We've been asked for a police patrol robot for pedestrian shopping streets. It drives itself round a beat, watches the crowd, shows messages, flashes red and blue, and lets people call an officer. I expect to sell about 150 a year. Parts and labour should stay under $12,000 each. We're a small-batch machine builder with four fitters. There is money for a few palm-sized moulds, but none for tools as big as a body panel.

It has to work an 8-hour shift at 1 m/s, reach 5 km/h when needed, and charge overnight from our 48 V, 10 A chargers. Keep it within 900 mm long, 600 mm wide and 1350 mm high, so it fits the patrol van, and aim for 60 kg. It must turn right round in a 1.5 m aisle, clear 80 mm under its belly, climb and hold on 10-degree ramps, wet or dry, and keep its drive on uneven paving. It lives outdoors, so IP54.

The cameras should sit at least 1 m up, look all the way round without ever unwinding, and tilt from 40 degrees down to 80 up. The picture must be steady at patrol pace. People will lean on it: 80 N at the top from any side must not tip it, and nothing should bend before it does tip. They'll also rest a foot on the front or back, so allow 250 N there. If it touches someone while creeping, it must stop before anything hard reaches them, then be able to back away.

## Design

**What the street asks of it**

I add up the estimated weights first, because they set most loads: chassis with battery, shells, electronics and mast 51 kg, turning parts of the drive wheels 8.6, rear beam 1.2, rear wheels 5.4, head 3.0. That is 69 kg, or 679 N, with its centre about 193 mm behind the front axle and 293 mm up. The governing cases are a 10° ramp, a push at the top (1.2 m), a foot on a bumper, and vibration at the cameras.

**Turning in the aisle without scrubbing**

1. *Two driven wheels in front, two free roller wheels behind.* Plain rear wheels would have to skid sideways: 0.8 × 262 N × 0.5 m = 105 N m, while the front pair gives 24/0.127 × 0.416 = 79 N m even at peak. Four motors could do it, but cost two more motors. Castors of the same 254 mm diameter with 40 mm trail each sweep 334 mm, so a pair needs 668 mm, over the width limit. Rollers let the tail swing freely.
2. *Rear wheels.* Each has 12 large and 12 small rollers in turn, so the rim stays nearly continuous. Forked 7075 arms and the large rollers' shouldered pins make a closed ring, screwed to an aluminium hub.
3. *Rocking rear beam.* It swings ±5°, which is 17 mm at each wheel, so both drive tyres stay on uneven paving. Rubber buffers end the swing.

**Ramps and stopping**

4. *Hub motors.* A 10° ramp asks 679 × sin 10° × 0.127/2 = 7.5 N m per wheel, against 11 rated and 24 peak. Two inboard gearmotors, each about 180 mm long, won't fit in line inside a pan 260 mm wide. At 125 rpm the robot does 6 km/h.
5. *Axles and brakes.* The C45 axle stands still and is bored 11 mm for the leads. With the whole front load on one wheel, 417 N × 82 mm gives about 55 MPa at the clamped flats. Sealed 6004 and 6003 bearings carry the wheel. A spring-applied 20 N m brake in each hub holds the ramp without power.
6. *Bumpers.* The contact edges are 246 mm long. The front one gives 19 mm after switching. From 0.3 m/s, 30 ms of delay uses 9 mm and braking at 5.5 m/s² another 8. In reverse the robot keeps to 0.1 m/s. Where the inertial unit finds that the way falls by more than 2°, the limits are 0.2 m/s for creeping forward near people and 0.05 in reverse. Near people it turns by no more than 16° a second. An edge locks only travel toward itself, so the robot can back off.

**A steady picture above a wheel that hums**

7. *The beat.* With 24 rollers per turn, the rear wheels excite the frame at 24 × 1/0.798 = 30 Hz on patrol and 50 Hz at full speed.
8. *Mast.* A 50 × 3 tube with about 5 kg on top would sway near 28 Hz, right on the patrol beat. I take 80 × 6 in 6061. A 170 N push stresses its bored lower end by only about 10 MPa, so stiffness decides.
9. *Mast support.* The 5 mm bridge plate is too limp in bending. The foot passes through it onto two 20 × 80 × 2 steel bearers with their own posts, the front pair tied across and braced forward. I estimate 57 Hz.
10. *Head.* Pan and tilt each use a geared stepper and a 3:1 belt: 0.045 × 14 × 3 × 0.8 = 1.5 N m. Pan needs about 0.25: 0.17 of drag in seal and slip ring, and 0.08 to bring the head's 0.015 kg m² to 60°/s in 0.2 s. Tilt needs under 0.5, even with the 1.6 kg of pods 20 mm off balance. Pan runs on two 6804 bearings, with a slip ring for endless turning. Tilt runs on two 6801, and a pin in a groove stops it at −45° and +90°.

**Keeping rain out and the weight low**

11. *Battery.* Mean draw is 158 W, so 8 hours need 1264 Wh. The 48 V, 30 Ah pack holds 1440. It lies flat on a hatch in the floor, low and forward, which leaves the drive wheels 61% of the weight.
12. *Shells and dry room.* Six ABS shells, 3 mm thick, are vacuum formed: at 150 a year and this price, panel-sized injection tools are out. Floor pan, bulkhead, rear floor, nose floor, nose, side panels, deck and rear baffle enclose the electronics, with foam at the seams. Chin and tail are outer covers that drain. A fan draws air through a washable mat.
13. *Lidar.* It stands above the nose on an aluminium post, which leads its 9 W into the bridge.

**Making 150 a year**

- Shells: formed, trimmed and painted. This asks for draft, round edges and open undersides.
- Frame: laser-cut and folded S235 sheet with sawn tube, welded. Rails and bearer pads lie face down on one table, and their fixing holes are drilled afterwards through one template.
- Bumper brackets: folded S355, 5 mm thick, for a foot on their ends.
- Hubs, mast foot, collar and neck: turned 6061. Axle beam, pivot fork, cheeks and pod caps: milled.
- Rollers: 3,600 large cores and 7,200 treads a year justify small moulds. Large cores are glass-filled nylon; treads are TPU moulded over their cores. Small cores are plain, so they are turned.
- Pod bodies: one extrusion, sawn, with its screw ports built in.
- Lidar pedestal and cap, charge door and its frame: printed in resin, since their shapes would each need a tool.
- Most seals: laser-cut foam.
- Bought: stators, magnet rings, brakes, tyres, bearings, battery, servo drive, computer, lidar, cameras, lamps, display and contact edges.

**Cables**

Motor leads leave through the axles. Head and ring leads drop inside the mast, and the lidar's inside its post. Lamps, call button and head have plugs at their own ends. No hoses are needed.

**Assembly**

1. Weld, drill and coat the frame; stick on its seals.
2. Fit the rear beam, rear-wall parts, chin, tail, bumpers and side panels.
3. Build the wheels on the bench and fit them.
4. Fit the shelf units and the loaded tray, then the bridge.
5. Screw down the mast foot and mast, then fit the nose and lidar.
6. Slide the deck down over the mast; fit pedestal, lamps and collar.
7. Set the bench-built head on the mast.
8. From below, fit the filter, servo drive, main fuse, and battery with its hatch.

**Service**

Charge fuse and breaker are behind the tail door. The filter needs two screws. Battery, main fuse and drive come out through the hatch, with the robot on a 400 mm stand.

**Check against the brief**

- Size: met, 800 × 503 × 1200 mm; about 1226 high with the pods tilted.
- Mass 60 kg: missed, about 69 estimated. Steel frame, battery and stiff mast are the price of cheap making, a full shift and a steady picture. To the buyer: will 69 kg, and a little more for wider bumpers, do?
- Turning in 1.5 m: met, 1.33 m.
- Belly clearance: met, 98 mm under the hatch and the front bumper's screws.
- 5 km/h: met, 6.
- 8 hours: to be tested; 0.9 × 1440/158 = 8.2 leaves little spare. A pack 3% down with age or cold falls short, so it must grow or the draw shrink.
- Charging: met, about 3 hours at 10 A.
- Ramp: torque and brakes met; wet grip to be tested. It needs a friction of 0.35 straight up, but about 0.45 across, where the free tail pulls downhill; if wet paving gives less, the tyres must change.
- Uneven paving: met within the beam's 17 mm each way.
- 80 N push: met if steady. It tips at about 170 N backward, 109 forward and 100 sideways; from about 70 N sideways it leans on a buffer. Whether a sudden 80 N swings it on over has to be worked out; if so, the beam must rock less. Pushed on the head cover, nothing bends first: about 30 MPa in the pan spindle, 10 in the mast and 110 in the rear floor. A push on the pods puts up to 170 × 62/17 = 620 N on their stop pins, about 620 MPa if one 4 mm pin takes it all, which would bend stainless steel. That is missed: they must be thicker, and then tested.
- Foot on a bumper: met, at the ends too, with brackets of 5 mm S355. With the foot on an end, one front arm takes up to 250 × 179/112 = 400 N. At 138 mm from its screw that makes about 250 MPa; 3 mm plate would see 690 and bend. A rear arm takes up to 250 × 223/200 = 279 N at 94 mm: about 190 MPa, and about 160 in the rear floor.
- Stop on touch: to be tested at the front edge, where it takes 17 of 19 mm on dry, level paving; at a wet friction of 0.35 braking falls to 2.6 m/s², and 9 + 17 = 26 misses. Down a wet 10° ramp 0.2 m/s misses too, and in reverse hardly any braking is left. Lower wet limits must be added, and reversing down wet ramps near people barred. Down a dry 10° ramp braking falls to 5.5 − 1.7 = 3.8 m/s² and 0.3 m/s would take 9 + 12 = 21, so it creeps there at 0.2 m/s: 6 + 5 = 11. To be tested in reverse too: the tail door's latch stands 3 mm proud and leaves 8 mm, where 0.15 m/s would take about 9.5, and 0.1 takes 3 + 2 = 5 on the level. Down a dry 10° ramp braking falls to 2.25 − 1.7 = 0.55 m/s², so 0.1 m/s would take 3 + 9 = 12, and 0.05 takes 2 + 2 = 4; wet or downhill it is still to be tested. Missed beside the edges, where the wheels stand outside 246 mm. Missed too on the flanks, which swing in a turn. Contact edges must cover the full width and the flanks, on brackets that bear a foot at the new ends, and lock a turn toward them too; how they fit into 600 mm and the aisle has to be worked out. The slow turn near people is set with them in mind: with the wheels at 0.3 m/s the tail would swing at 0.3 × 627/208 = 0.9 m/s, and the 30 ms of delay alone take 27 mm, where an edge yields 20 after switching. At 16° a second the wheels do 0.06 m/s and the tail 0.18; the delay takes 5 mm, and 1.1 m/s² of braking is enough for the other 15.
- Cameras: met, lenses at 1137 mm, endless pan, −45° to +90°.
- Messages, lights, calls: met, with a 288 × 112 mm display, red and blue lamps, call button, speaker and microphone. Driving itself needs software, which isn't shown and has to be tested.
- Steady picture: to be tested. Sway is amplified about 1.4 times on patrol, but about 4 times at 6 km/h. The beat's second harmonic, 60 Hz on patrol, nearly meets the mast's 57; that sway has to be worked out, and may call for a damper.
- IP54: to be tested.
- $12,000: not costed; parts and the four fitters' hours have to be added up before release. Formed shells, cut-and-welded frame, small moulds and two motors serve it.
- Other weak spots: the mast hides about 30° behind the lidar, which the tail's sonars must be shown to cover, and the electronics tray comes out only with the deck slid up and lidar and nose off.

**Bumpers too short**

The model that follows doesn't have the full-width edges and those on the flanks yet. They hold up its release: a shin can meet a tyre. So do the stop pins, still 4 mm thick, and the missing wet speed limits. The weight doesn't.

design.py (build123d, millimetres) builds the pieces and their assembly, and ends with product, the parts list, where each made piece names the folder of its shop programs. Its other words: bodies: what moves as one, the first standing still; joins: how the copies of a body hold; joints: a tree, each at 0 in the pose drawn; stops: copies that meet at the end of a range; couples: gears, screws, belts and cables; rolls: how it runs on the floor; cables: drawn only; order: each copy with the way it comes from, and how far; show: about six seconds of the product at work; along: threaded on before the wire is fixed; yearly: how many are made in a year; spec: the ratings, loads, sizes and flows of such a product; drives: what moves each axis; tools: tool points with their payload. Part 1 of 6:

FILE: design.py
"""Police patrol robot: two hub motors in front, two roller wheels behind, a pan-tilt camera on a mast.

x runs to the tail, y to the robot's right, z up; the origin is on the ground under the front axle.
"""
import functools
import math

from build123d import *


# ---------------------------------------------------------------- axes
WHEEL_R = 127
WHEELBASE = 500
MAST_X = 141
TILT_Z = 1148
LIDAR_X = -6
ROCK = 5  # swing of the rear beam each way, degrees

# ---------------------------------------------------------------- shells
WALL = 3  # formed ABS
SEAM = 0.5  # between neighbouring shells
WELL_Y, FLANK_Y, SHIELD_Y = 142, 198, 222  # wheel well, side of the body, raised shield
LAP_Y = FLANK_Y - WALL - SEAM  # nose and tail slip in behind the side panels
DECK_Z, BELT_Z, SKIRT_Z, SILL_Z = 535, 316, 112, 122
SKIRT_X = (167, 347)
ARCH_R = (120, 98)
FLANK_DRAFT, SHIELD_DRAFT = 5, 10
CHIN_SEAM_X, TAIL_SEAM_X, TAIL_X, TAIL_LOW_Z = -58, 575, 628, 166
DECK_FRONT_X, DECK_REAR_X = 62, 597
DECK_SEAM_Z, DECK_FALL, DECK_LIP = 513, 5, 8  # the seam at the deck's front, its slope in degrees, and its drop under the crease
DECK_HALF = (190, 175)  # half the flat top, front and rear
SHIELD = [(10, 343, 38), (338, 228, 10), (356, 326, 100), (545, 326, 20), (623, 425, 8), (623, 560, 8), (84, 560, 8)]  # x, z, radius
STEP_AT, STEP_SIZE, STEP_DEEP = (257, 163), (158, 38), 4  # the recess in the skirt
BULGE_W, BULGE_Z, BULGE_HIGH = 96, 268, 10  # over the rear axle
TRIM_R = 8  # inside corners of a routed edge
NOSE_Z, NOSE_LOW_Z, NOSE_DRAFT, NOSE_R = 527, 313, 1, 8
NOSE = [(-130, NOSE_LOW_Z), (112, NOSE_LOW_Z), (76, NOSE_Z), (-73, NOSE_Z), (-126, 380)]  # x, z; its back lies under the deck and behind the side panels
NOSE_MOUTH, NOSE_MOUTH_X = 362, 70  # width of the opening in the nose's back, and where its roof ends
WINDOW_SIZE, WINDOW_T, DISPLAY_SIZE = (364, 144), 2, (288, 112)
LIGHT_BAR_SIZE, LIGHT_BAR_Z, LIGHT_LENS, LIGHT_LENS_Y = (296, 22), 338, (76, 7, 2), 95
CHIN_X, CHIN_STEP_X, CHIN_HALF, CHIN_Z = -132, -100, 110, (135, 264)
CHIN_PLUG_AT, CHIN_PLUG_D = (-71, 274), 6  # x, z; its hole
TAIL_NECK_Y = 120
TAIL_VENT = (170, 25)  # notch in the tail's underside, where the cooling air leaves
DOOR_SIZE, DOOR_Z, LATCH_Y = (176, 46), 209, 14
DOOR_FRAME_T, DOOR_HINGE, DOOR_LUG, DOOR_PIN, DOOR_LOW_GAP = 3, (-10, -5), 6, (2, 12), 1.4  # the hinge lies under the door's middle and behind its face
SONAR_D, SONAR_PITCH, SONAR_DEEP = 16, 21, 22
NOSE_SONAR, FLANK_SONAR, TAIL_SONAR = (-81, 340), (602, 355), (94, 275)  # x, z; x, z; y, z
STOP_AT, STOP_D = (-26, -146), 22
POST_HOLES = [(x, y) for x in (-36, 36) for y in (-36, 36)]  # of the lidar's post
LAMP_X, LAMP_Y, LAMP_SIZE = 445, 78, (90, 146)
LAMP_HOLES = [(x, y) for x in (-27, 27) for y in (-55, 55)]
LID_X, LID_D, LID_HOLE, LAMP_LEAD = 246, 62, 64, 20
ANTENNA_D = (58, 76)  # dome under the lid, flange under its seal
MAST_D, MAST_WALL, MAST_HOLE = 80, 6, 96
CABLE_WAY, POST_HOLE, BUSH_HOLE = 24, 80, 8  # holes for the lidar's leads, for its post and for cable bushes
FOAM_T, FOAM_SET = 3, 2  # foam strip, free and squeezed
PAD_T, PAD_SET = 5, 3.5  # thick foam, free and squeezed
WASHER_T, WASHER_D = 1, {4: 9, 8: 14}  # bonded sealing washers
# The dry room is bounded by floor pan, bulkhead, nose floor, nose, side panels, deck and rear baffle; chin and tail are covers that drain
SEAL_T, SEAL_SQUEEZE = 10, 2.4  # seals cut from foam sheet, and how far they are drawn into the shells
SKIRT_SEAL_Z, WELL_SEAL_X, DECK_SEAL_X, SHIELD_SEAL_T, NOSE_SEAL_SIZE = 196, 94, 66, 12, (8, 5)
DRAIN_AT = (257, 165)  # valve in each skirt filler

CLEAR = {2.5: 2.9, 3: 3.4, 4: 4.5, 5: 5.5, 6: 6.6, 8: 9}  # clearance holes
PITCH = {2.5: 0.45, 3: 0.5, 4: 0.7, 5: 0.8, 6: 1, 8: 1.25, 12: 1.75}
EDGE_BREAK = 0.3  # on the open edges of sheets that are too large to tumble
DOWEL_FIT = 0.02  # the hole of a pressed dowel pin, ISO 2338 m6, is reamed that much under size
THREAD_DEEP = {2.5: 5, 3: 8, 4: 12, 6: 17}  # of blind threads
UP = (Align.CENTER, Align.CENTER, Align.MIN)
DOWN = (Align.CENTER, Align.CENTER, Align.MAX)
SIDES = (-1, 1)  # left, right

# ---------------------------------------------------------------- frame
PAN_Z, PAN_T, PAN_Y, PAN_TOP = 106, 2, 132, NOSE_LOW_Z
FLOOR_Z, INSIDE_Y = PAN_Z + PAN_T, PAN_Y - PAN_T
PLATE_T = 3  # bulkhead, rear floor and outriggers
BUMPER_T = 5  # bumper brackets; 3 would bend under a foot on an edge's end
FRONT_X, STEP_X, REAR_X, REAR_FLOOR_Z, REAR_TOP = -57, 470, 573, 165, 420
TUBE, TUBE_WALL, TUBE_R = 20, 1.5, 3
TUBE_Y = INSIDE_Y - TUBE / 2
POSTS_X, POST_LOW_Z, MAST_POST_LOW_Z, CROSS_Z = (-40, 450), FLOOR_Z + 3, 250, 290
BRIDGE_T, BRIDGE_X = 5, (-58, 490)
BRIDGE_TOP = NOSE_Z - WALL
RAIL_TOP = BRIDGE_TOP - BRIDGE_T - 1  # the heads of the rivet nuts lie between
RAIL_X, BRIDGE_SCREWS_X = (-50, 490), (-10, 200, 380)
RIVET_NUT_D = 7
BEARER_HIGH, BEARER_WALL, BEARER_HOLE, BEARER_PAD, TAP_RELIEF = 80, 2, (48, 28), (14, 90, 6), 10  # two tubes under the mast; x and y of its screws from its axis; a bar on each takes them, over a hole in the tube
BEARERS_X, BEARER_TOP = [MAST_X + way * BEARER_HOLE[0] for way in SIDES], RAIL_TOP - BEARER_PAD[2]
BRACE_Z, BRACE_HIGH = (320, 440), 48  # its lower edge at the front post and at the mast post
NUT_HIGH = 7  # bonding nut
OUTRIGGER_Z, OUTRIGGER_REACH, OUTRIGGER_W = 420, 22, 30
OUTRIGGERS = [(BEARERS_X[1] - TUBE / 2, -1), (POSTS_X[1] + TUBE / 2, 1)]  # the face of its post, and the way that it looks
WELL_NUTS = [(25, 240), (395, 230)]  # x, z
NOSE_LUG_AT, NOSE_LUG_SIZE, INSERT = (-62, 153), (20, 16, 40), (7, 10)  # x, y; width, height at the screw and at the wall; its M5 insert
CHIN_NUTS = [(y, z) for y in (-70, 70) for z in (165, 235)]
TAIL_NUTS = [(y, z) for y in (-60, 60) for z in (270, 400)]
AXLE_BEAM, AXLE_BOLT_X, AXLE_BOLT_Y, CAP_SIZE, CAP_BOLT = (52, 252, 27), 18, 56, (52, 40, 10), 11
BEAM, BEAM_HALF, PIVOT_D, BUSH_D, STUB_D, STUB_DEEP = 30, 158, 16, 18, 16, 34
STUB_PIN_D, STUB_PIN_Y = 4, 143
BUSH_FLANGE, BEAM_PLAY = 1, 0.6  # the beam's end play in its fork; bar, flanges and gap stray by 0.36 at worst
FORK_SIZE, FORK_GAP, FORK_ROOF, FORK_HOLES = (48, 60, 53), BEAM + 2 * BUSH_FLANGE + BEAM_PLAY, 15, [(x, y) for x in (-10, 10) for y in (-22, 22)]
BUFFER_Y, BUFFER_SIZE = 115, (20, 12)
EDGE_SIZE, EDGE_RAIL, EDGE_SCREW_Y, EDGE_CAP = (246, 24, 40), 7, 100, 8  # bumper edge; its rail lies back under the shell
FRONT_EDGE, REAR_EDGE = (-116, 121, 0), (604, 148, -60)  # x of the rail, z, and y of the lead; the rubber leads the chin by 24 and the tail by 16
FRONT_ARM_Y, REAR_ARM_Y = (26, 86), (80, 120)  # of the bumper brackets
REAR_BUMPER_HOLES = [(550, -100), (550, 100)]
BATTERY_SIZE, BATTERY_X, STRAP_W, STRAP_FOOT, STRAP_LIP, STOP_HIGH = (300, 160, 85), 217, 90, 18, 30, 20
# The battery is charged in place. To change it, the robot is run onto a stand 400 high, and a jack takes hatch and battery straight down and up.
# No lead hangs on it: two pins guide the hatch for the last 26, and in the last 10 the battery's plug enters a floating socket in the shelf.
BATTERY_PLUG, GUIDE_PIN, GUIDE_PINS = (20, 40, 14), (8, 28), [(-176, 60), (176, 60)]
HATCH_SIZE, HATCH_R, HATCH_OPENING, HATCH_OPENING_R = (368, 248, 3), 10, (336, 208), 8
HATCH_HOLES = [*[(x, y) for x in (-156, -52, 52, 156) for y in (-114, 114)], (-176, 0), (176, 0)]
HATCH_NUT_D = 7.1  # self-clinching standoffs M5; they reach through the foam gasket, and the hatch seats on their ends
SHELF_X, SHELF_Z, SHELF_W, SHELF_LIP, FUSE_Y = 328, 210, 104, 14, -99  # carries the 48 V units over the battery
PAN_WINDOWS = [(210, 377, 242, 298), (475, 550, 225, 298)]  # x and z, from and to
TRAY_X, TRAY_Y, TRAY_LIP, MOUNT_Y, MOUNT_HIGH = (-52, 462), 104, 20, 80, 15
TRAY_Z = CROSS_Z + TUBE / 2 + 1 + MOUNT_HIGH
TRAY_SLOTS_X = (120, 318)
BOARD_SIZE, BOARD_T, BOARD_X, BOARD_LIFT = (120, 130), 1.6, 395, 8
BOARD_HOLES = [(x, y) for x in (-55, 55) for y in (-60, 60)]
HAND_WINDOW, HAND_WINDOW_X, RADIO_AT = (104, 180), 342, (300, 108)  # in the bridge, over the sockets of board and computer
FAN_SIZE, FAN_THROAT, FAN_PITCH, FAN_Z, COWL_SIZE = (92, 25), 88, 82.5, 362, (96, 20, 8)  # on the rear wall; the cowl's side, depth and base
PANEL_D, PANEL_Z, PANEL_YS = 22, 213, (-64, -30, 8, 45)  # main switch, brake release, charge fuse and charge socket
SONAR_LEADS_Y, SONAR_LEAD_Z, COUPLER_D, COUPLER_ENDS = (70, 90), 340, 8, (-20, 12)  # where the tail's leads plug into the rear wall
SPEAKER_AT, MIC_AT = (15, 158), (15, -158)
INLET_X, INLET_SIZE, INLET_R, INLETS, INLET_PITCH = -113, (15, 22), 2, 11, 25
FILTER_SIZE, FILTER_SET, HOLDER_SIZE, HOLDER_SCREW_Y = (22, 288, 8), 6, (25, 312, 1), 148  # the mat, free and squeezed, and its holder under the nose floor

# ---------------------------------------------------------------- hub motor; z is the distance from the robot's middle
TYRE_Z, TYRE_BLOCKS, TREAD_DEEP, TYRE_BORE = 208, 36, 3.5, 142  # the tyre is stretched onto its rim
TYRE = [(127, 0), (126.6, 9), (123, 24), (117, 33), (108, 39), (97, 42), (86, 40), (76.2, 32)]  # radius, half width
RIM_D, RIM_FLANGE_D, RIM_Z, BELL_FLOOR_Z, BELL_FACE_Z = 146, 152, (176, 240), 233, 245
MAGNET_D, MAGNET_BORE, MAGNETS = 128, 114, 30
STATOR_D, STATOR_BORE, STATOR_Z, SLOTS = 113, 76, (191, 225), 27
CARRIER_Z, CARRIER_WEB_Z, CARRIER_BORE, CARRIER_RECESS = 184, 206, 22, 64
AXLE_D, AXLE_FLATS, AXLE_BORE, AXLE_Z, COLLAR_D = 20, 17, 11, (84, 243), 26
KEY_SIZE, KEY_Z, KEY_SEAT, KEYWAY_TO = (6, 6, 16), 195, 3.5, 13.8
LEAD_SLOT, LEAD_SLOT_Z, BRAKE_HOLE, PHASE_D, PHASE_Z, READER_GAP = (9, 20), 220, 6, 2.7, 226.5, 26
COVER_Z, COVER_FLANGE_Z, SEAL, INNER_BEARING_Z = 146, 171, (20, 32, 5), 153
BRAKE_D, BRAKE_Z, BRAKE_DISC_D, BRAKE_DISC_Z, BRAKE_HUB_D, BRAKE_SPLINES = 110, 165, 100, (169, 173), 72, (12, 8, 2)  # splines: count, width, height
COVER_SCREWS, JACK_THREADS, BRAKE_SCREWS, DISC_SCREWS = (6, 68.5, 0), (2, 68.5, 30), (3, 24, 30), (3, 31.5, 0)  # count, radius, angle of the first
BEARINGS = {"6003": (17, 35, 10, 22.8), "6004": (20, 42, 12, 27), "6203": (17, 40, 12, 24.4), "6801": (12, 21, 5, 14.9), "6804": (20, 32, 7, 23.8)}  # bore, outside, width, inner ring
SEATS = {size: d - (0.02 if d > 30 else 0.01) for size, (_, d, _, _) in BEARINGS.items()}  # N7: the outer rings are pressed in
JOURNALS = {size: bore - 0.01 for size, (bore, _, _, _) in BEARINGS.items()}  # g6: the inner rings stand still under their load, and slide on

# ---------------------------------------------------------------- roller wheel and wheel covers
# Large and small rollers take turns. Each arm is a fork round a small one, and the pins of the large ones join the arms to a closed ring.
ROLLERS, ROLLER_Z, ROLLER_PHASE = 12, 198, -10
LARGE_ROLLER, SMALL_ROLLER = (99, 16.5, 8), (110, 13.5, 6.5)  # radius to the pin, half width of the tread, pitch of its three grooves
TREAD_T, TREAD_EDGE, GROOVE_SIZE = 3, 1.5, (1.4, 0.8)
CORE_WEB, CORE_RIM, ROLLER_BUSH = 4, (20.3, 21.2), (8, 12, 10)  # large roller; the rim's inner radius at the web and at its edge
CORE_HUB = (17, ROLLER_BUSH[2])  # as wide as the bush, so that the arms keep the core in place when damp loosens its fit
CORE_RELIEF = 1.5  # chamfer inside each edge of the rim, where the small roller passes
PIN_END, SMALL_PIN, SMALL_CORE_BORE = (5, 5.5), (6, 40), 6.2  # each end of a large roller's shouldered pin
SMALL_PIN_HOLE = (SMALL_PIN[0] - DOWEL_FIT, SMALL_PIN[1])
ARM_SEAT_R = (90, 105)  # the face that the pin's shoulder and the bush bear on
ARM_T, ARM_SCREW_R, ARM_FOOT, ARM_NECK, ROLLER_PLAY = 12, 52, 16, (4, 70, 80), 0.25  # the neck's width and radii; play at each end of a roller
HUB_D, HUB_BOSS_D, HUB_Z, HUB_BEARINGS_Z = 130, 72, (168, 226), (168, 194)
COVER_D, COVER_T, TRIM_T, TRIM_SCREWS, TRIM_RING, TRIM_ARC = 136, 3, 2, (3, 46, 90), (3.5, 6.5), 60  # the ring is wider for that angle between the arms
FRONT_TURN, REAR_TURN = 15, 25

# ---------------------------------------------------------------- mast, camera ring and head
FOOT_D, FOOT_COUNTERBORE, FOOT_SPIGOT, FOOT_BORE, MAST_SCREW_Z = 130, (11, 6.5), 50, 60, 543
HEAD_SPIGOT, HEAD_SPIGOT_BORE, HEAD_SPIGOT_ROOF, CAP_BORE = 50, 64, 5, 40
MAST_Z = (DECK_Z - WALL, 1022)
MAST_SEAT = 75  # both ends of the tube are bored for their spigots
MAST_LEAD, MAST_LEAD_ANGLE, MAST_LEAD_R = 3, 15, (3, 0.3)  # at each end a lead-in for the collar's O-ring, ISO 3601-2; its radii at the tube's skin and at its end
COLLAR_SIZE, CALL_Z, CALL_THREAD = (120, 22), 943, 16
KEY_SINK, CALL_SINK = 6.5, 18.5  # countersinks of the two holes that the O-ring slides over
COLLAR_FOAM, CORD_D, CORD_GROOVE, CORD_Z = (98, 113), 2.5, (1.95, 3.4), 553.5  # the collar's seals on the deck and on the mast
COLLAR_PLAY = 0.2  # all round the mast; the set screw draws the collar that far aside
RING_D, RING_BORE, RING_FLATS, RING_Z, BAND_Z = 102, 90, 99, (1027, 1077), 1008
PORT_SIZE, PORT_Z, PORT_T = (22, 34), 1055, 2
CORE_FLATS, TIES, SLIP_SCREWS = 64, (4, 27, 45), (3, 9, 0)  # camera carrier, slip ring
NECK_D, NECK_Z, NECK_SCREWS = 88, (1082, 1100), (4, 30, 45)
HEAD_LONG, HEAD_HALF, HEAD_TOP, SKIN_T, CHEEK_T, HEAD_FLOOR_T = 108, 43, 1198, 2, 8, 6
CHEEK_SCREW_X, HEAD_BOARD_HOLES = 38, [(-44, 31), (12, 31)]
SHAFT_D, SHAFT_BORE, SHAFT_FLAT = 12, 7, 0.5
BELT_PITCH, BELT_TEETH, PULLEY_TEETH, BELT_CENTRES, PULLEY_LIFT = 2, 79, (60, 20), 36.8, 0.6  # GT2
HOME_R, HOME_SIZE, HOME_MAGNET, HOME_MAGNET_R = 27, (8, 12, 13), (5, 3), 18  # Hall switch beside each large pulley, magnet on it
MOTOR_LIFT, MOTOR_PLATE, MOTOR_POST_Y, MOTOR_SCREW_Y = 18, (28, 52, 3), 20, 10.5
ROTOR_STUB, ROTOR_FLATS = (6, 6), (4, 5)  # the slip ring's rotor where it leaves the capsule: diameter, length; its flats: across, length
DRIVE_TUBE_D, DRIVE_TUBE_BORE, DRIVE_TUBE_MOUTH_R, DRIVE_SLOT = 6, 3.6, 1.5, (4.2, 5)  # the slot takes the rotor's flats: width, depth
DRIVE_HEAD_D, DRIVE_HEAD_FLATS, DRIVE_END_PLAY, DRIVE_SIDE_PLAY = 14, 9, 1, (1, 0.25)  # the tube's head, and its play each way in the arm, along and across the flats
DRIVE_ARM_T, DRIVE_ARM_EYE, DRIVE_ARM_TOE, DRIVE_ARM_NOTCH = 2, (12, 9), 6, 31  # half sizes of its eye; its reach past the screws; its room for the gearmotor
SPINDLE_BUSH = (4.5, 11, 0.5)  # length, flange, flange's thickness
POD_Y, POD_SIZE, POD_WALL, POD_CAP_T, POD_PORT, POD_RIB = 81, (80, 72, 86), 2.5, 10, (31.5, 38.5), 6
POD_HUB_D, POD_HUB_T, POD_HUB_RING, POD_HUB_SET, POD_HUB_HOLE = 42, 8, (4, 17.5, 45), 4, 15
TILT_RANGE, TILT_PIN, TILT_PIN_R, TILT_GROOVE = (-45, 90), (4, 16), 17, (5, 4)  # a pin in each hub runs in a groove of its cheek
TILT_PIN_HOLE = TILT_PIN[0] - DOWEL_FIT
PAN_FELT, TILT_FELT = (34, 40, 1.2), (22, 28, 2.4)  # squeezed by a sixth, they drag with about 0.15 N m on each axis
LENS_D, LENS_OPENING, GLASS_T, LENS_Z, CAMERA_SIZE, CAMERA_SOCKET, CAMERA_SCREW_X = 44, 38, 2, -11, (72, 36, 56), (8, 10, 14), 22
HOOD_X, HOOD_GAP, HOOD_LOW, HOOD_SCREW, HOOD_R = (-62, 54), 3, 15, (20, 27), 9

# ---------------------------------------------------------------- lidar
LIDAR_D, LIDAR_Z, LIDAR_SCREWS = 78, (585, 680), (4, 30, 0)
PEDESTAL = [(67, 0), (74, 42), (58, 50), (45, 84)]  # radius, height
LIDAR_CAP_D, LIDAR_CAP_HIGH, LIDAR_CAP_SEAT, LIDAR_CAP_RIM_Z = 108, 27, 15, 12
POST_D, POST_BORE, POST_BRIM, POST_T, PEDESTAL_SCREW_Z = 78.6, 70, 116, 5, 17  # the post leads the lidar's heat into the bridge


# ================================================================ helpers
def tan(degrees):
    return math.tan(math.radians(degrees))


def polar(r, degrees):
    return r * math.cos(math.radians(degrees)), r * math.sin(math.radians(degrees))


def inset_by(corners, inset):
    """An anticlockwise polygon of (x, y) or (x, y, radius) with its sides moved inward, all alike or each by its own amount."""
    insets, out = inset if isinstance(inset, list) else [inset] * len(corners), []
    for k, corner in enumerate(corners):
        before, here, after = (Vector(*corners[(k + i) % len(corners)][:2]) for i in (-1, 0, 1))
        a, b = (here - before).normalized(), (after - here).normalized()
        turn = a.cross(b).Z
        spot = here + (b * insets[k - 1] - a * insets[k]) / turn
        radius = corner[2] - math.copysign(1, turn) * (insets[k - 1] + insets[k]) / 2 if len(corner) > 2 and corner[2] else 0
        out.append((spot.X, spot.Y, max(radius, 0)))
    return out


def outline(corners, inset=0):
    """A face through the corners, each rounded by its radius."""
    corners, ends, edges = inset_by(corners, inset), [], []
    for k, (_, _, radius) in enumerate(corners):
        before, here, after = (Vector(*corners[(k + i) % len(corners)][:2]) for i in (-1, 0, 1))
        a, b = (before - here).normalized(), (after - here).normalized()
        half = math.radians(a.get_angle(b)) / 2
        reach = radius / math.tan(half)
        ends.append((here + a * reach, here + (a + b).normalized() * (radius / math.sin(half) - radius), here + b * reach))
    for (start, middle, end), following in zip(ends, ends[1:] + ends[:1]):
        if (end - start).length > 1e-6:
            edges.append(Edge.make_three_point_arc(start, middle, end))
        edges.append(Edge.make_line(end, following[0]))
    return Face(Wire(edges))


def rectangle(x0, x1, y0, y1, radius=0):
    return [(x0, y0, radius), (x1, y0, radius), (x1, y1, radius), (x0, y1, radius)]


def both_sides(half):
    """The whole of a symmetric outline, from the corners of its right half."""
    return [*half, *[(-c[0], *c[1:]) for c in half[::-1]]]


def centred(size, radius=0):
    return rectangle(-size[0] / 2, size[0] / 2, -size[1] / 2, size[1] / 2, radius)


def raised(foot, low, crown, high, edge, inset=0):
    """A drafted pad from one outline up to another, with a round edge; inset gives the pad under a wall of that thickness."""
    slopes = []
    for here, after, top in zip(foot, foot[1:] + foot[:1], crown):
        way = (Vector(*after[:2]) - Vector(*here[:2])).normalized()
        slopes.append(way.cross(Vector(*top[:2]) - Vector(*here[:2])).Z / (high - low))
    with BuildPart() as pad:
        below = outline(foot, [inset * math.hypot(1, s) for s in slopes])
        above = outline(crown, [inset * (math.hypot(1, s) - s) for s in slopes])
        loft([Pos(0, 0, low) * below, Pos(0, 0, high - inset) * above], ruled=True)
        fillet(pad.faces().sort_by(Axis.Z)[-1].edges(), edge - inset)
    return pad.part


def drafted(crown, low, high, draft, edge, inset):
    return raised(inset_by(crown, (low - high) * tan(draft)), low, crown, high, edge, inset)


def bores(places, d, depth):
    """Holes that start at each place and run down its z axis."""
    with BuildPart() as holes:
        with Locations(*places):
            Cylinder(d / 2, depth, align=DOWN)
    return holes.part


def facing(at, way, x=None):
    """A place whose z axis points that way."""
    return Location(Plane(origin=at, z_dir=way, x_dir=x))


def tapped(places, d):
    """Blind threads, each with its tap drill two pitches deeper."""
    return bores(places, d, THREAD_DEEP[d]) + bores(places, round(d - PITCH[d], 1), THREAD_DEEP[d] + 2 * PITCH[d])


def countersunk(places, d, depth):
    """Clearance holes for ISO 10642 heads."""
    with BuildPart() as holes:
        with Locations(*places):
            Cylinder(CLEAR[d] / 2, depth, align=DOWN)
            Cone(d / 2, 1.12 * d, 0.62 * d, align=DOWN)
    return holes.part


def ring_of(pattern, z, flip=False):
    """Places on a circle about z, looking up or down."""
    count, r, start = pattern
    return [Rot(0, 0, start + 360 * k / count) * Pos(r, 0, z) * Rot(180 * flip, 0, 0) for k in range(count)]


def radial(angles, r, z):
    """Places that look outward from the z axis, with y up."""
    return [facing((*polar(r, a), z), (*polar(1, a), 0), (*polar(1, a + 90), 0)) for a in angles]


def section(corners):
    """Half the section of a round piece from (radius, z) or (radius, z, chamfer) corners."""
    points = []
    for k, corner in enumerate(corners):
        here = Vector(*corner[:2])
        for i in (-1, 1) if len(corner) > 2 else (0,):
            points.append(here + (Vector(*corners[(k + i) % len(corners)][:2]) - here).normalized() * corner[2] if i else here)
    return Plane.XZ * Face(Wire.make_polygon(points))


def folded(path, t, radius=None):
    """The section of a bent sheet along its mid-thickness path; the inside radius is one thickness unless given."""
    points, inner, sides = [Vector(*p) for p in path], radius or t, ([], [])
    for k, here in enumerate(points):
        a = (here - points[k - 1] if k else points[1] - here).normalized()
        b = (points[k + 1] - here).normalized() if k < len(points) - 1 else a
        turn = a.cross(b).Z
        for side, way in zip(sides, (-1, 1)):
            spot = here + Vector(-a.Y - b.Y, a.X + b.X) * (way * t / 2 / (1 + a.dot(b)))
            side.append((spot.X, spot.Y, 0 if abs(turn) < 1e-6 else inner + t * (way * turn < 0)))
    return outline(sides[0] + sides[1][::-1])


def on_floor(spots, z):
    return [Pos(x, y, z) for x, y in spots]


FLIP = Rot(180, 0, 0)


# ================================================================ shells
def seam_z(x):
    return DECK_SEAM_Z - (x - DECK_FRONT_X) * tan(DECK_FALL)


def crossing(a, b, x):
    return a[1] + (b[1] - a[1]) * (x - a[0]) / (b[0] - a[0])


# A side panel lies with x along the robot, y up and z outward.
FLANK = [(-40, BELT_Z, 8), (SKIRT_X[0], BELT_Z, ARCH_R[0]), (SKIRT_X[0], SKIRT_Z, 10), (SKIRT_X[1], SKIRT_Z, 10), (SKIRT_X[1], BELT_Z, ARCH_R[1]), (670, BELT_Z, 8), (670, 590, 8), (-40, 590, 8)]


def side_trim():
    """The routed edge of a side panel."""
    foot = inset_by(SHIELD, -(SHIELD_Y - FLANK_Y) * tan(SHIELD_DRAFT) - 1.5)
    skirt = inset_by(FLANK, -(FLANK_Y - WELL_Y) * tan(FLANK_DRAFT) - 2)
    front, rear, well_top = CHIN_SEAM_X + SEAM, TAIL_SEAM_X - SEAM, NOSE_LOW_Z - 3
    top_x = foot[0][0] + (foot[6][0] - foot[0][0]) * (DECK_SEAM_Z - foot[0][1]) / (foot[6][1] - foot[0][1])
    return [
        (front, SILL_Z), (-18, SILL_Z), (-18, WHEEL_R + 18, TRIM_R), (18, WHEEL_R + 18, TRIM_R), (18, SILL_Z),
        (skirt[2][0], SILL_Z, TRIM_R), (*skirt[2][:2], 8), (*skirt[3][:2], 8), (skirt[3][0], SILL_Z, TRIM_R),
        (WHEELBASE - 24, SILL_Z), (WHEELBASE - 24, TAIL_LOW_Z, TRIM_R), (rear, TAIL_LOW_Z),
        (rear, crossing(foot[3], foot[4], rear), TRIM_R), foot[4], (foot[4][0], seam_z(foot[4][0]) - SEAM), (top_x, seam_z(top_x) - SEAM),
        foot[0], (WELL_SEAL_X, crossing(foot[0], foot[1], WELL_SEAL_X) + 5.5, TRIM_R), (WELL_SEAL_X, well_top - 12, TRIM_R), (front, well_top),
    ]


@functools.cache
def side_body(inset):
    low = WELL_Y - 10
    with BuildPart() as body:
        extrude(Pos(0, 0, low) * outline(rectangle(-100, 720, 50, 640)), amount=WELL_Y - inset - low)
        add(drafted(FLANK, low, FLANK_Y, FLANK_DRAFT, 7, inset))
        add(drafted(SHIELD, FLANK_Y - 8, SHIELD_Y, SHIELD_DRAFT, 7, inset))
        add(drafted(rectangle(WHEELBASE - BULGE_W / 2, WHEELBASE + BULGE_W / 2, 90, BULGE_Z, 36), low, WELL_Y + BULGE_HIGH, 20, 7, inset))
        recess = rectangle(STEP_AT[0] - STEP_SIZE[0] / 2, STEP_AT[0] + STEP_SIZE[0] / 2, STEP_AT[1] - STEP_SIZE[1] / 2, STEP_AT[1] + STEP_SIZE[1] / 2, STEP_SIZE[1] / 2 - 1)
        loft([Pos(0, 0, FLANK_Y + 1 - inset) * outline(recess, -1.5 - inset / 3), Pos(0, 0, FLANK_Y - STEP_DEEP - inset) * outline(recess, 1.5 * STEP_DEEP - inset / 3)], ruled=True, mode=Mode.SUBTRACT)
        fillet(body.edges(Select.LAST).group_by(Axis.Z)[-1], 8 - inset)
    return body.part


@functools.cache
def make_left_panel():
    with BuildPart() as panel:
        add(side_body(0))
        add(side_body(WALL), mode=Mode.SUBTRACT)
        extrude(outline(side_trim()), amount=SHIELD_Y + 1, mode=Mode.INTERSECT)
    return panel.part


def make_right_panel():
    with BuildPart() as panel:
        add(make_left_panel())
        mirror(about=Plane.YZ, mode=Mode.REPLACE)
    return panel.part


DECK_PLANE = Plane(origin=(DECK_FRONT_X, 0, DECK_SEAM_Z), x_dir=(1, 0, -tan(DECK_FALL)), z_dir=(tan(DECK_FALL), 0, 1))
DECK_LONG = (TAIL_X - DECK_FRONT_X) / math.cos(math.radians(DECK_FALL))


@functools.cache
def deck_body(inset):
    rim = rectangle(0, DECK_LONG, -SHIELD_Y, SHIELD_Y)
    crease = rectangle(0.5, DECK_LONG - 1, 0.5 - SHIELD_Y, SHIELD_Y - 0.5)
    front, rear = DECK_FRONT_X + 5 + 0.74 * inset, DECK_REAR_X - 0.6 * inset
    halves = DECK_HALF[0] - 0.2 * inset, DECK_HALF[1] - 0.5 * inset
    top = [(front, -halves[0]), (rear, -halves[1]), (rear, halves[1]), (front, halves[0])]
    with BuildPart() as body:
        loft([DECK_PLANE.offset(-6) * outline(rim, inset), DECK_PLANE.offset(DECK_LIP - 0.5 * inset) * outline(crease, [inset, inset, inset, 0.9 * inset]), Pos(0, 0, DECK_Z - inset) * outline(top)], ruled=True)
        fillet(body.edges().filter_by(lambda e: DECK_PLANE.to_local_coords(e.center()).Z > 0), 7 - inset)
    return body.part


LAMPS = [Pos(LAMP_X, side * LAMP_Y, DECK_Z) for side in SIDES]
LAMP_SCREWS = [(LAMP_X + x, side * LAMP_Y + y) for side in (-1, 1) for x, y in LAMP_HOLES]
DECK_NOTCH = rectangle(DECK_FRONT_X - 30, DECK_FRONT_X + 14, -LAP_Y + 1, LAP_Y - 1)  # where the nose passes under the deck's front
DECK_NOTCH_Z = NOSE_Z + FOAM_SET


def make_deck():
    with BuildPart() as deck:
        add(deck_body(0))
        add(deck_body(WALL), mode=Mode.SUBTRACT)
        split(bisect_by=DECK_PLANE, keep=Keep.TOP)
        extrude(Pos(0, 0, DECK_NOTCH_Z) * outline(DECK_NOTCH), amount=-30, mode=Mode.SUBTRACT)
        add(bores([(MAST_X, 0, DECK_Z)], MAST_HOLE, 10), mode=Mode.SUBTRACT)  # under the collar
        add(bores([(LID_X, 0, DECK_Z)], LID_HOLE, 10), mode=Mode.SUBTRACT)
        add(bores([(x, y, DECK_Z) for x, y in LAMP_SCREWS], CLEAR[4], 10), mode=Mode.SUBTRACT)
        add(bores(LAMPS, LAMP_LEAD, 10), mode=Mode.SUBTRACT)  # lamp leads
    return deck.part


def nose_y(z):
    return LAP_Y - (z - NOSE_LOW_Z) * tan(NOSE_DRAFT)


def on_front(low, high, z):
    """A place on the nose's front between two corners of its profile: x to the robot's left, z outward."""
    x = low[0] + (high[0] - low[0]) * (z - low[1]) / (high[1] - low[1])
    return facing((x, 0, z), (low[1] - high[1], 0, high[0] - low[0]), (0, -1, 0))


def on_nose_side(side, x, z):
    return facing((x, side * nose_y(z), z), (0, side, tan(NOSE_DRAFT)), (-side, 0, 0))


DISPLAY = on_front(NOSE[4], NOSE[3], (NOSE[4][1] + NOSE_Z) / 2 - 1)
LIGHT_BAR = on_front(NOSE[0], NOSE[4], LIGHT_BAR_Z)
NOSE_SONARS = [on_nose_side(side, *NOSE_SONAR) for side in (-1, 1)]
DISPLAY_OPENING = inset_by(centred(DISPLAY_SIZE, 3), -3)
LIGHT_BAR_OPENING = centred(LIGHT_BAR_SIZE, LIGHT_BAR_SIZE[1] / 2 - 1)
LIDAR_HOLES = [(LIDAR_X + x, y) for x, y in POST_HOLES]
NOSE_OPENING = rectangle(-NOSE_MOUTH / 2, NOSE_MOUTH / 2, NOSE_LOW_Z - 20, NOSE_Z + 10, 8)


def sonar_holes(places):
    return [place * Pos(0, k * SONAR_PITCH / 2, 1) for place in places for k in (-1, 1)]


@functools.cache
def nose_body(inset):
    low = NOSE_LOW_Z - 30
    side = [*[(a[0] + (b[0] - a[0]) * (low - a[1]) / (b[1] - a[1]), low) for a, b in ((NOSE[0], NOSE[4]), (NOSE[1], NOSE[2]))], *NOSE[2:]]
    with BuildPart() as body:
        extrude(Plane.XZ * outline(side, inset), amount=FLANK_Y + 10, both=True)
        extrude(Plane.YZ * outline(both_sides([(nose_y(low - 10), low - 10), (nose_y(NOSE_Z + 10), NOSE_Z + 10)]), inset), amount=200, both=True, mode=Mode.INTERSECT)
        fillet(body.edges().filter_by(lambda e: e.center().Z > NOSE_LOW_Z), NOSE_R - inset)
    return body.part


def make_nose():
    with BuildPart() as nose:
        add(nose_body(0))
        add(nose_body(WALL), mode=Mode.SUBTRACT)
        split(bisect_by=Plane.XY.offset(NOSE_LOW_Z), keep=Keep.TOP)
        for place, opening in ((DISPLAY, DISPLAY_OPENING), (LIGHT_BAR, LIGHT_BAR_OPENING)):
            extrude(place * outline(opening), amount=WALL + 2, both=True, mode=Mode.SUBTRACT)
        extrude(Plane.YZ.offset(NOSE_MOUTH_X) * outline(NOSE_OPENING), amount=60, mode=Mode.SUBTRACT)
        add(bores(sonar_holes(NOSE_SONARS), SONAR_D, 8), mode=Mode.SUBTRACT)
        add(bores([(*STOP_AT, NOSE_Z)], STOP_D + 0.5, 8), mode=Mode.SUBTRACT)
        add(bores([(LIDAR_X, 0, NOSE_Z)], POST_HOLE, 8), mode=Mode.SUBTRACT)
        add(bores(on_floor(LIDAR_HOLES, NOSE_Z), CLEAR[5], 8), mode=Mode.SUBTRACT)
    return nose.part


# The chin and the tail lie on their rims, with x across the robot, y up and z outward.
CHIN = facing((CHIN_SEAM_X, 0, 0), (-1, 0, 0), (0, -1, 0))
TAIL = facing((TAIL_SEAM_X, 0, 0), (1, 0, 0), (0, 1, 0))
CHIN_DEEP, TAIL_DEEP = CHIN_SEAM_X - CHIN_X, TAIL_X - TAIL_SEAM_X


@functools.cache
def chin_body(inset):
    top, step = NOSE_LOW_Z - 1, CHIN_SEAM_X - CHIN_STEP_X
    with BuildPart() as body:
        add(raised(rectangle(-WELL_Y, WELL_Y, SILL_Z, top, 10), -6, rectangle(4 - WELL_Y, WELL_Y - 4, SILL_Z + 3, top - 3, 10), step, 8, inset))
        add(raised(rectangle(-CHIN_HALF - 8, CHIN_HALF + 8, CHIN_Z[0] - 1, top - 11, 12), step - 8, rectangle(-CHIN_HALF, CHIN_HALF, CHIN_Z[0] + 2, CHIN_Z[1], 12), CHIN_DEEP, 8, inset))
    return body.part


CHIN_DRAFT = 4 / (CHIN_SEAM_X - CHIN_STEP_X + 6)  # slope of its sides
CHIN_PLUGS = [facing((side * (WELL_Y - (CHIN_SEAM_X - CHIN_PLUG_AT[0] + 6) * CHIN_DRAFT), CHIN_PLUG_AT[1], CHIN_SEAM_X - CHIN_PLUG_AT[0]), (side, 0, CHIN_DRAFT)) for side in SIDES]


def make_chin():
    with BuildPart() as chin:
        add(chin_body(0))
        add(chin_body(WALL), mode=Mode.SUBTRACT)
        split(bisect_by=Plane.XY, keep=Keep.TOP)
        add(bores([plug * Pos(0, 0, 1) for plug in CHIN_PLUGS], CHIN_PLUG_D, 2 * WALL), mode=Mode.SUBTRACT)
    return chin.part


TAIL_DRAFT = 3
TAIL_SONARS = [Pos(x, TAIL_SONAR[1], TAIL_DEEP) for x in (-TAIL_SONAR[0], TAIL_SONAR[0])]
TAIL_SONARS += [facing((side * (LAP_Y - (FLANK_SONAR[0] - TAIL_SEAM_X + 6) * tan(TAIL_DRAFT)), FLANK_SONAR[1], FLANK_SONAR[0] - TAIL_SEAM_X), (side, 0, tan(TAIL_DRAFT)), (tan(TAIL_DRAFT), 0, -side)) for side in (-1, 1)]
DOOR_OPENING = rectangle(-DOOR_SIZE[0] / 2, DOOR_SIZE[0] / 2, DOOR_Z - DOOR_SIZE[1] / 2, DOOR_Z + DOOR_SIZE[1] / 2, 5)
TAIL_UNDERSIDE, TAIL_NOTCH = facing((0, TAIL_LOW_Z, 0), (0, -1, 0), (1, 0, 0)), centred((TAIL_VENT[0], 2 * TAIL_VENT[1]), TRIM_R)


@functools.cache
def tail_body(inset):
    top, lean = seam_z(TAIL_X) - SEAM, (TAIL_DEEP + 6) * tan(TAIL_DRAFT)
    rim = both_sides([(WELL_Y + 2, TAIL_LOW_Z, 10), (WELL_Y + 2, BELT_Z, 22), (LAP_Y, BELT_Z, 12), (LAP_Y, top + lean, 10)])
    face = both_sides([(TAIL_NECK_Y, TAIL_LOW_Z + lean, 10), (TAIL_NECK_Y, BELT_Z + 6, 44), (LAP_Y - lean, BELT_Z + 6, 12), (LAP_Y - lean, top, 10)])
    return raised(rim, -6, face, TAIL_DEEP, 6, inset)


def make_tail():
    with BuildPart() as tail:
        add(tail_body(0))
        add(tail_body(WALL), mode=Mode.SUBTRACT)
        split(bisect_by=Plane.XY, keep=Keep.TOP)
        extrude(Pos(0, 0, TAIL_DEEP) * outline(DOOR_OPENING), amount=-WALL - 2, mode=Mode.SUBTRACT)
        extrude(TAIL_UNDERSIDE * outline(TAIL_NOTCH), amount=-2 * WALL, mode=Mode.SUBTRACT)
        add(bores(sonar_holes(TAIL_SONARS), SONAR_D, 8), mode=Mode.SUBTRACT)
    return tail.part


def make_display_window():
    with BuildPart() as window:
        extrude(outline(centred(WINDOW_SIZE, 8)), amount=WINDOW_T)
    return window.part


DISPLAY_NUTS = [(x, y) for x in (-165, 165) for y in (-35, 35)]
DISPLAY_HOLES = [(x, y) for x in (-130, 130) for y in (-40, 40)]


def make_display_bracket():
    with BuildPart() as bracket:
        with BuildSketch():
            RectangleRounded(350, 100, 6)
            RectangleRounded(220, 60, 8, mode=Mode.SUBTRACT)
            for spots, d in ((DISPLAY_NUTS, 5), (DISPLAY_HOLES, 4)):
                with Locations(*spots):
                    Circle(CLEAR[d] / 2, mode=Mode.SUBTRACT)
        extrude(amount=2)
    return bracket.part


# The door's pieces have their origin in the middle of its face, with y up and z outward. Unlatched, it drops open by its own weight.
LATCH_D, LATCH_FLATS, LATCH_HEAD, COIN_SLOT = 5, 4, (12, 3), (2.2, 2)
LATCH_GRIP, CAM_T, CAM_W, LATCH_WASHER = WALL + DOOR_FRAME_T + 0.1, 2, 10, (9, 3.5)
DOOR_PINS = [facing((side * (DOOR_SIZE[0] / 2 + DOOR_LUG), *DOOR_HINGE), (side, 0, 0)) for side in SIDES]

def make_charge_door():
    (x, y), (hinge_y, hinge_z), lug, cam = (size / 2 for size in DOOR_SIZE), DOOR_HINGE, DOOR_LUG, CAM_W / 2
    with BuildPart() as door:
        extrude(outline(rectangle(SEAM - x, x - SEAM, DOOR_LOW_GAP - y, y - SEAM, 5 - SEAM)), amount=-WALL)
        with Locations(*[(side * (x - SEAM - lug / 2), hinge_y) for side in SIDES]):
            Box(lug, lug, lug / 2 - hinge_z, align=DOWN)
        for stop in (rectangle(cam, cam + 8, 2, 5.5), rectangle(-10, -2, -cam - 5, -cam)):  # the cam meets them shut and open
            extrude(Pos(0, LATCH_Y) * outline(stop), amount=-LATCH_GRIP - CAM_T)
        add(bores(DOOR_PINS, DOOR_PIN[0] + 0.3, 3 * lug), mode=Mode.SUBTRACT)
        add(bores([(0, LATCH_Y)], LATCH_D + 0.3, WALL), mode=Mode.SUBTRACT)
    return door.part


def make_door_frame():  # its top bar backs the door and the cam, and two ledges stop the open door level
    (x, y), (hinge_y, hinge_z), lug = (size / 2 for size in DOOR_SIZE), DOOR_HINGE, DOOR_LUG
    ledge_y, ledge_z = hinge_y + hinge_z + WALL, hinge_z - 4.5
    with BuildPart() as frame:
        with BuildSketch(Plane.XY.offset(-WALL)):
            add(outline(centred(DOOR_SIZE, 2), -lug))
            add(outline(rectangle(-x, x, -y - 1, y - 3)), mode=Mode.SUBTRACT)
        extrude(amount=-DOOR_FRAME_T)
        extrude(Pos(0, 0, -WALL) * outline(rectangle(x, x + lug, hinge_y - lug, hinge_y + lug)), amount=ledge_z - lug + WALL)
        extrude(Pos(0, 0, ledge_z) * outline(rectangle(x - lug, x, ledge_y, hinge_y + lug)), amount=-lug)
        mirror(about=Plane.YZ)
        add(bores(DOOR_PINS, DOOR_PIN[0] + 0.1, lug), mode=Mode.SUBTRACT)
    return frame.part


def make_latch_cam():
    with BuildPart() as cam:
        with BuildSketch():
            add(outline(rectangle(-CAM_W / 2, CAM_W / 2, -CAM_W / 2, DOOR_SIZE[1] / 2 + 4 - LATCH_Y, CAM_W / 2 - 0.1)))
        extrude(amount=CAM_T)
        with BuildSketch():
            Circle(LATCH_D / 2 + 0.1)
            Rectangle(LATCH_FLATS + 0.2, CAM_W, mode=Mode.INTERSECT)
        extrude(amount=CAM_T, mode=Mode.SUBTRACT)
    return cam.part


def make_antenna_lid():
    with BuildPart() as lid:
        Cylinder(LID_D / 2 + SEAM, WALL, align=UP)
    return lid.part


LAMP_FOOT_D = 8  # four feet stop the lamp on the deck


def lamp_plate(t, lead, hole):
    with BuildPart() as plate:
        with BuildSketch():
            RectangleRounded(*LAMP_SIZE, 16)
            Circle(lead / 2, mode=Mode.SUBTRACT)
            with Locations(*LAMP_HOLES):
                Circle(hole / 2, mode=Mode.SUBTRACT)
        extrude(amount=t)
    return plate.part


def make_lamp_gasket():  # soft foam that grips the lamp's feet
    return lamp_plate(FOAM_T, LAMP_LEAD, LAMP_FOOT_D - 0.3)


def make_lamp_pad():  # between the bridge and the deck
    return lamp_plate(DECK_Z - WALL - BRIDGE_TOP, 30, 8)


BULGE_X = (WHEELBASE - BULGE_W / 2, WHEELBASE + BULGE_W / 2)


def filler(ends, deep, lean):
    """Fills a hollow of the side panel, so that the skirt seal is equally wide all along."""
    front, rear = ends[0] + 5, ends[1] - 5
    with BuildPart() as plate:
        extrude(outline([(front, PAN_Y), (rear, PAN_Y), (rear - lean, PAN_Y + deep, 3), (front + lean, PAN_Y + deep, 3)]), amount=SEAL_T)
    return plate.part


def make_skirt_filler():
    with BuildPart() as plate:
        add(filler(SKIRT_X, FLANK_Y - WELL_Y, 5))
        add(bores([(*DRAIN_AT, SEAL_T)], BUSH_HOLE, SEAL_T), mode=Mode.SUBTRACT)
    return plate.part


def make_bulge_filler():
    return filler(BULGE_X, BULGE_HIGH, 4)


def make_skirt_seal():  # follows the inside of the side panel
    well, flank, bulge = (y - WALL + SEAL_SQUEEZE for y in (WELL_Y, FLANK_Y, WELL_Y + BULGE_HIGH))
    front, rear = BULGE_X
    with BuildPart() as seal:
        extrude(outline([(WELL_SEAL_X, PAN_Y), (REAR_X, PAN_Y), (REAR_X, well), (rear + 3, well), (rear - 1, bulge, 6), (front + 1, bulge, 6), (front - 3, well),
                         (SKIRT_X[1] + 4, well), (SKIRT_X[1] - 1, flank, 7), (SKIRT_X[0] + 1, flank, 7), (SKIRT_X[0] - 4, well), (WELL_SEAL_X, well)]), amount=SEAL_T)
        add([filler(SKIRT_X, FLANK_Y - WELL_Y, 5), make_bulge_filler()], mode=Mode.SUBTRACT)
    return seal.part


def make_well_seal():  # from the skirt seal up between pan and wheel well, and out between the arch and the nose floor, where its ridge meets the nose seal
    well, low, top = WELL_Y - WALL + SEAL_SQUEEZE, SKIRT_SEAL_Z + SEAL_T - 1, PAN_TOP + 1.5
    with BuildPart() as seal:
        extrude(outline([(PAN_Y, low), (well, low), (well, PAN_TOP - 10), (FLANK_Y - 7, PAN_TOP - 5.5), (FLANK_Y, PAN_TOP - 2.5), (FLANK_Y, top), (FLANK_Y - 7, top + 1.5), (FLANK_Y - 14, top),
                         (PAN_Y, top)]), amount=SEAL_T)
    return seal.part


def make_nose_seal():  # round the edge of the nose floor
    (wide, t), front, side = NOSE_SEAL_SIZE, NOSE[0][0] + WALL / 2, LAP_Y - WALL / 2
    with BuildPart() as seal:
        with BuildSketch():
            add(outline([(front, -side, NOSE_R - WALL / 2), (WELL_SEAL_X + SEAL_T, -side), (WELL_SEAL_X + SEAL_T, side), (front, side, NOSE_R - WALL / 2)]))
            add(outline(rectangle(front + wide, WELL_SEAL_X + 2 * SEAL_T, wide - side, side - wide, 2)), mode=Mode.SUBTRACT)
        extrude(amount=t)
    return seal.part


def make_shield_seal():  # lies inside the front of a side panel's shield, and is squeezed by a quarter against the nose's side
    with BuildPart() as seal:
        with BuildSketch():
            add(outline(SHIELD, -1.8))
            add(outline(SHIELD, SEAL_T - 1.8), mode=Mode.SUBTRACT)
            add(outline(rectangle(0, WELL_SEAL_X + SEAL_T, NOSE_LOW_Z - 2, DECK_SEAM_Z)), mode=Mode.INTERSECT)
        extrude(amount=SHIELD_SEAL_T)
    return seal.part


def make_deck_seal():  # lies inside the deck's front, and bears on the nose's top
    low, lip = DECK_SEAM_Z - 2, SHIELD_Y - WALL + 1
    with BuildPart() as seal:
        with BuildSketch():
            add(outline(both_sides([(lip, low), (lip, low + 8), (FLANK_Y - 3, DECK_NOTCH_Z + 1)])))
            add(outline(both_sides([(nose_y(NOSE_Z), low - 1), (nose_y(NOSE_Z), NOSE_Z, NOSE_R)]), [1.5, 0.5, 1.5, 0]), mode=Mode.SUBTRACT)
        extrude(amount=SEAL_T)
    return seal.part


BAFFLE_X = REAR_X - PLATE_T - WALL
BAFFLE = both_sides([(WELL_Y - WALL, SKIRT_SEAL_Z + SEAL_T), (WELL_Y - WALL, 314), (FLANK_Y - WALL, 319, 4), (FLANK_Y - WALL, 351), (SHIELD_Y - WALL, 358, 5), (SHIELD_Y - WALL, 475, 4),
                     (172.5, DECK_Z - WALL, 4)])  # the inside of the shells there: y, z, radius
REAR_WALL = both_sides([(INSIDE_Y - 3, FLOOR_Z), (INSIDE_Y, FLOOR_Z + 3), (INSIDE_Y, PAN_TOP), (80, REAR_TOP, 10)])


def make_rear_baffle():  # carries the frame's rear wall on up to the shells
    with BuildPart() as baffle:
        with BuildSketch():
            add(outline(BAFFLE, 5))
            add(outline(REAR_WALL, 10), mode=Mode.SUBTRACT)
            add(outline(rectangle(-SHIELD_Y, SHIELD_Y, PAN_TOP, DECK_Z)), mode=Mode.INTERSECT)
        extrude(amount=WALL)
    return baffle.part


def make_baffle_seal():
    with BuildPart() as seal:
        with BuildSketch():
            add(outline(BAFFLE, -2))
            add(outline(BAFFLE, 15), mode=Mode.SUBTRACT)
            add(outline(rectangle(-PAN_Y, PAN_Y, PAN_Z, PAN_TOP)), mode=Mode.SUBTRACT)
        extrude(amount=SEAL_T)
    return seal.part


def make_nose_lug():  # bonded to the nose's side, it steps over the nose seal and stands on the nose floor; y runs outward
    (wide, boss, high), step = NOSE_LUG_SIZE, NOSE_SEAL_SIZE[1] + 2
    wall = lambda z: nose_y(PAN_TOP + PAN_T + z) - WALL - NOSE_LUG_AT[1]
    with BuildPart() as lug:
        extrude(Plane.YZ * outline([(-8, 0), (wall(0) - 10, 0), (wall(0) - 10, step, 1), (wall(step), step), (wall(high), high), (wall(high) - 4, high), (8, boss), (-8, boss, 2)]), amount=wide / 2, both=True)
        add(bores([FLIP], INSERT[0] + 0.2, INSERT[1] + 3), mode=Mode.SUBTRACT)
    return lug.part


def make_lidar_gasket():  # soft foam under the brim of the lidar's post: 450 N squeeze it by 30%, or by 22 to 38% on a roof that is 0.4 off
    with BuildPart() as gasket:
        add(sleeve(POST_HOLE, POST_BRIM, PAD_T))
        add(bores(on_floor(POST_HOLES, PAD_T), CLEAR[4], PAD_T), mode=Mode.SUBTRACT)
    return gasket.part


POST_TOP, PEDESTAL_SCREW = LIDAR_Z[0] - NOSE_Z, radial([90], POST_D / 2 + 0.2 + WALL, PEDESTAL_SCREW_Z)[0]


def make_lidar_post():  # stands on the bridge, and its brim holds the nose down; the lidar is bedded on it in heat-conducting sealant
    r, bore, brim = POST_D / 2, POST_BORE / 2, PAD_SET + POST_T
    with BuildPart() as post:
        revolve(section([(bore, -WALL, 0.3), (r, -WALL, 0.5), (r, PAD_SET), (POST_BRIM / 2, PAD_SET, 0.5), (POST_BRIM / 2, brim, 0.5), (r, brim), (r, POST_TOP, 0.5), (CABLE_WAY / 2, POST_TOP),
                         (CABLE_WAY / 2, POST_TOP - POST_T), (bore, POST_TOP - POST_T)]), Axis.Z)
        add(bores(on_floor(POST_HOLES, brim) + ring_of(LIDAR_SCREWS, POST_TOP), CLEAR[4], POST_T), mode=Mode.SUBTRACT)
        add(bores([PEDESTAL_SCREW], 4, 10), mode=Mode.SUBTRACT)
    return post.part


def make_pedestal():  # a cover that slides down over the lidar and its post
    (foot, _), (belly, belly_z), (ledge, ledge_z), (lip, top) = PEDESTAL
    room = POST_D / 2 + 0.2
    with BuildPart() as pedestal:
        revolve(Plane.XZ * outline([(0, 0), (foot, 0), (belly, belly_z, 4), (ledge, ledge_z, 3), (lip, top, 3), (0, top)]), Axis.Z)
        spur = [(10, -50, 6), (belly - 4, -24, 8), (belly - 4, 24, 8), (10, 50, 6)]
        add(raised(spur, belly_z - 6, [(10, -42, 6), (belly - 6, -16.9, 8), (belly - 6, 16.9, 8), (10, 42, 6)], top - 0.5, 3))
        revolve(section([(0, 0), (foot - 3, 0), (belly - 3.5, belly_z - 2), (ledge - 3, ledge_z - 3), (ledge - 6, POST_TOP - 4), (0, POST_TOP - 4)]), Axis.Z, mode=Mode.SUBTRACT)
        with Locations((0, 0, POST_TOP)):  # sleeve round the post
            Cylinder(room + WALL, POST_TOP - PEDESTAL_SCREW_Z + 7, align=DOWN)
        add(bores([(0, 0, top)], 2 * room, top), mode=Mode.SUBTRACT)
        add(bores([PEDESTAL_SCREW], CLEAR[4], 2 * WALL), mode=Mode.SUBTRACT)
        add(bores([PEDESTAL_SCREW * Pos(0, 0, WALL) * FLIP], CLEAR[8], belly), mode=Mode.SUBTRACT)  # way in for that screw and its driver
        extrude(radial([180], foot - 10, 0)[0] * outline(centred((6, 3))), amount=20, mode=Mode.SUBTRACT)  # drains the pedestal
        extrude(radial([0], foot - 10, 17)[0] * outline(centred((34, 10), 2)), amount=20, mode=Mode.SUBTRACT)  # vent slot
    return pedestal.part


LIDAR_CAP_SCREW = radial([45], LIDAR_CAP_D / 2, LIDAR_CAP_RIM_Z)[0]  # clamps the cap on the lidar's top, so that cap and pedestal come off again
CAP_INSERT_SIZE, CAP_INSERT = (4.6, 6), LIDAR_CAP_SCREW * Pos(0, 0, (LIDAR_D - LIDAR_CAP_D) / 2 + 0.5)  # set in from inside
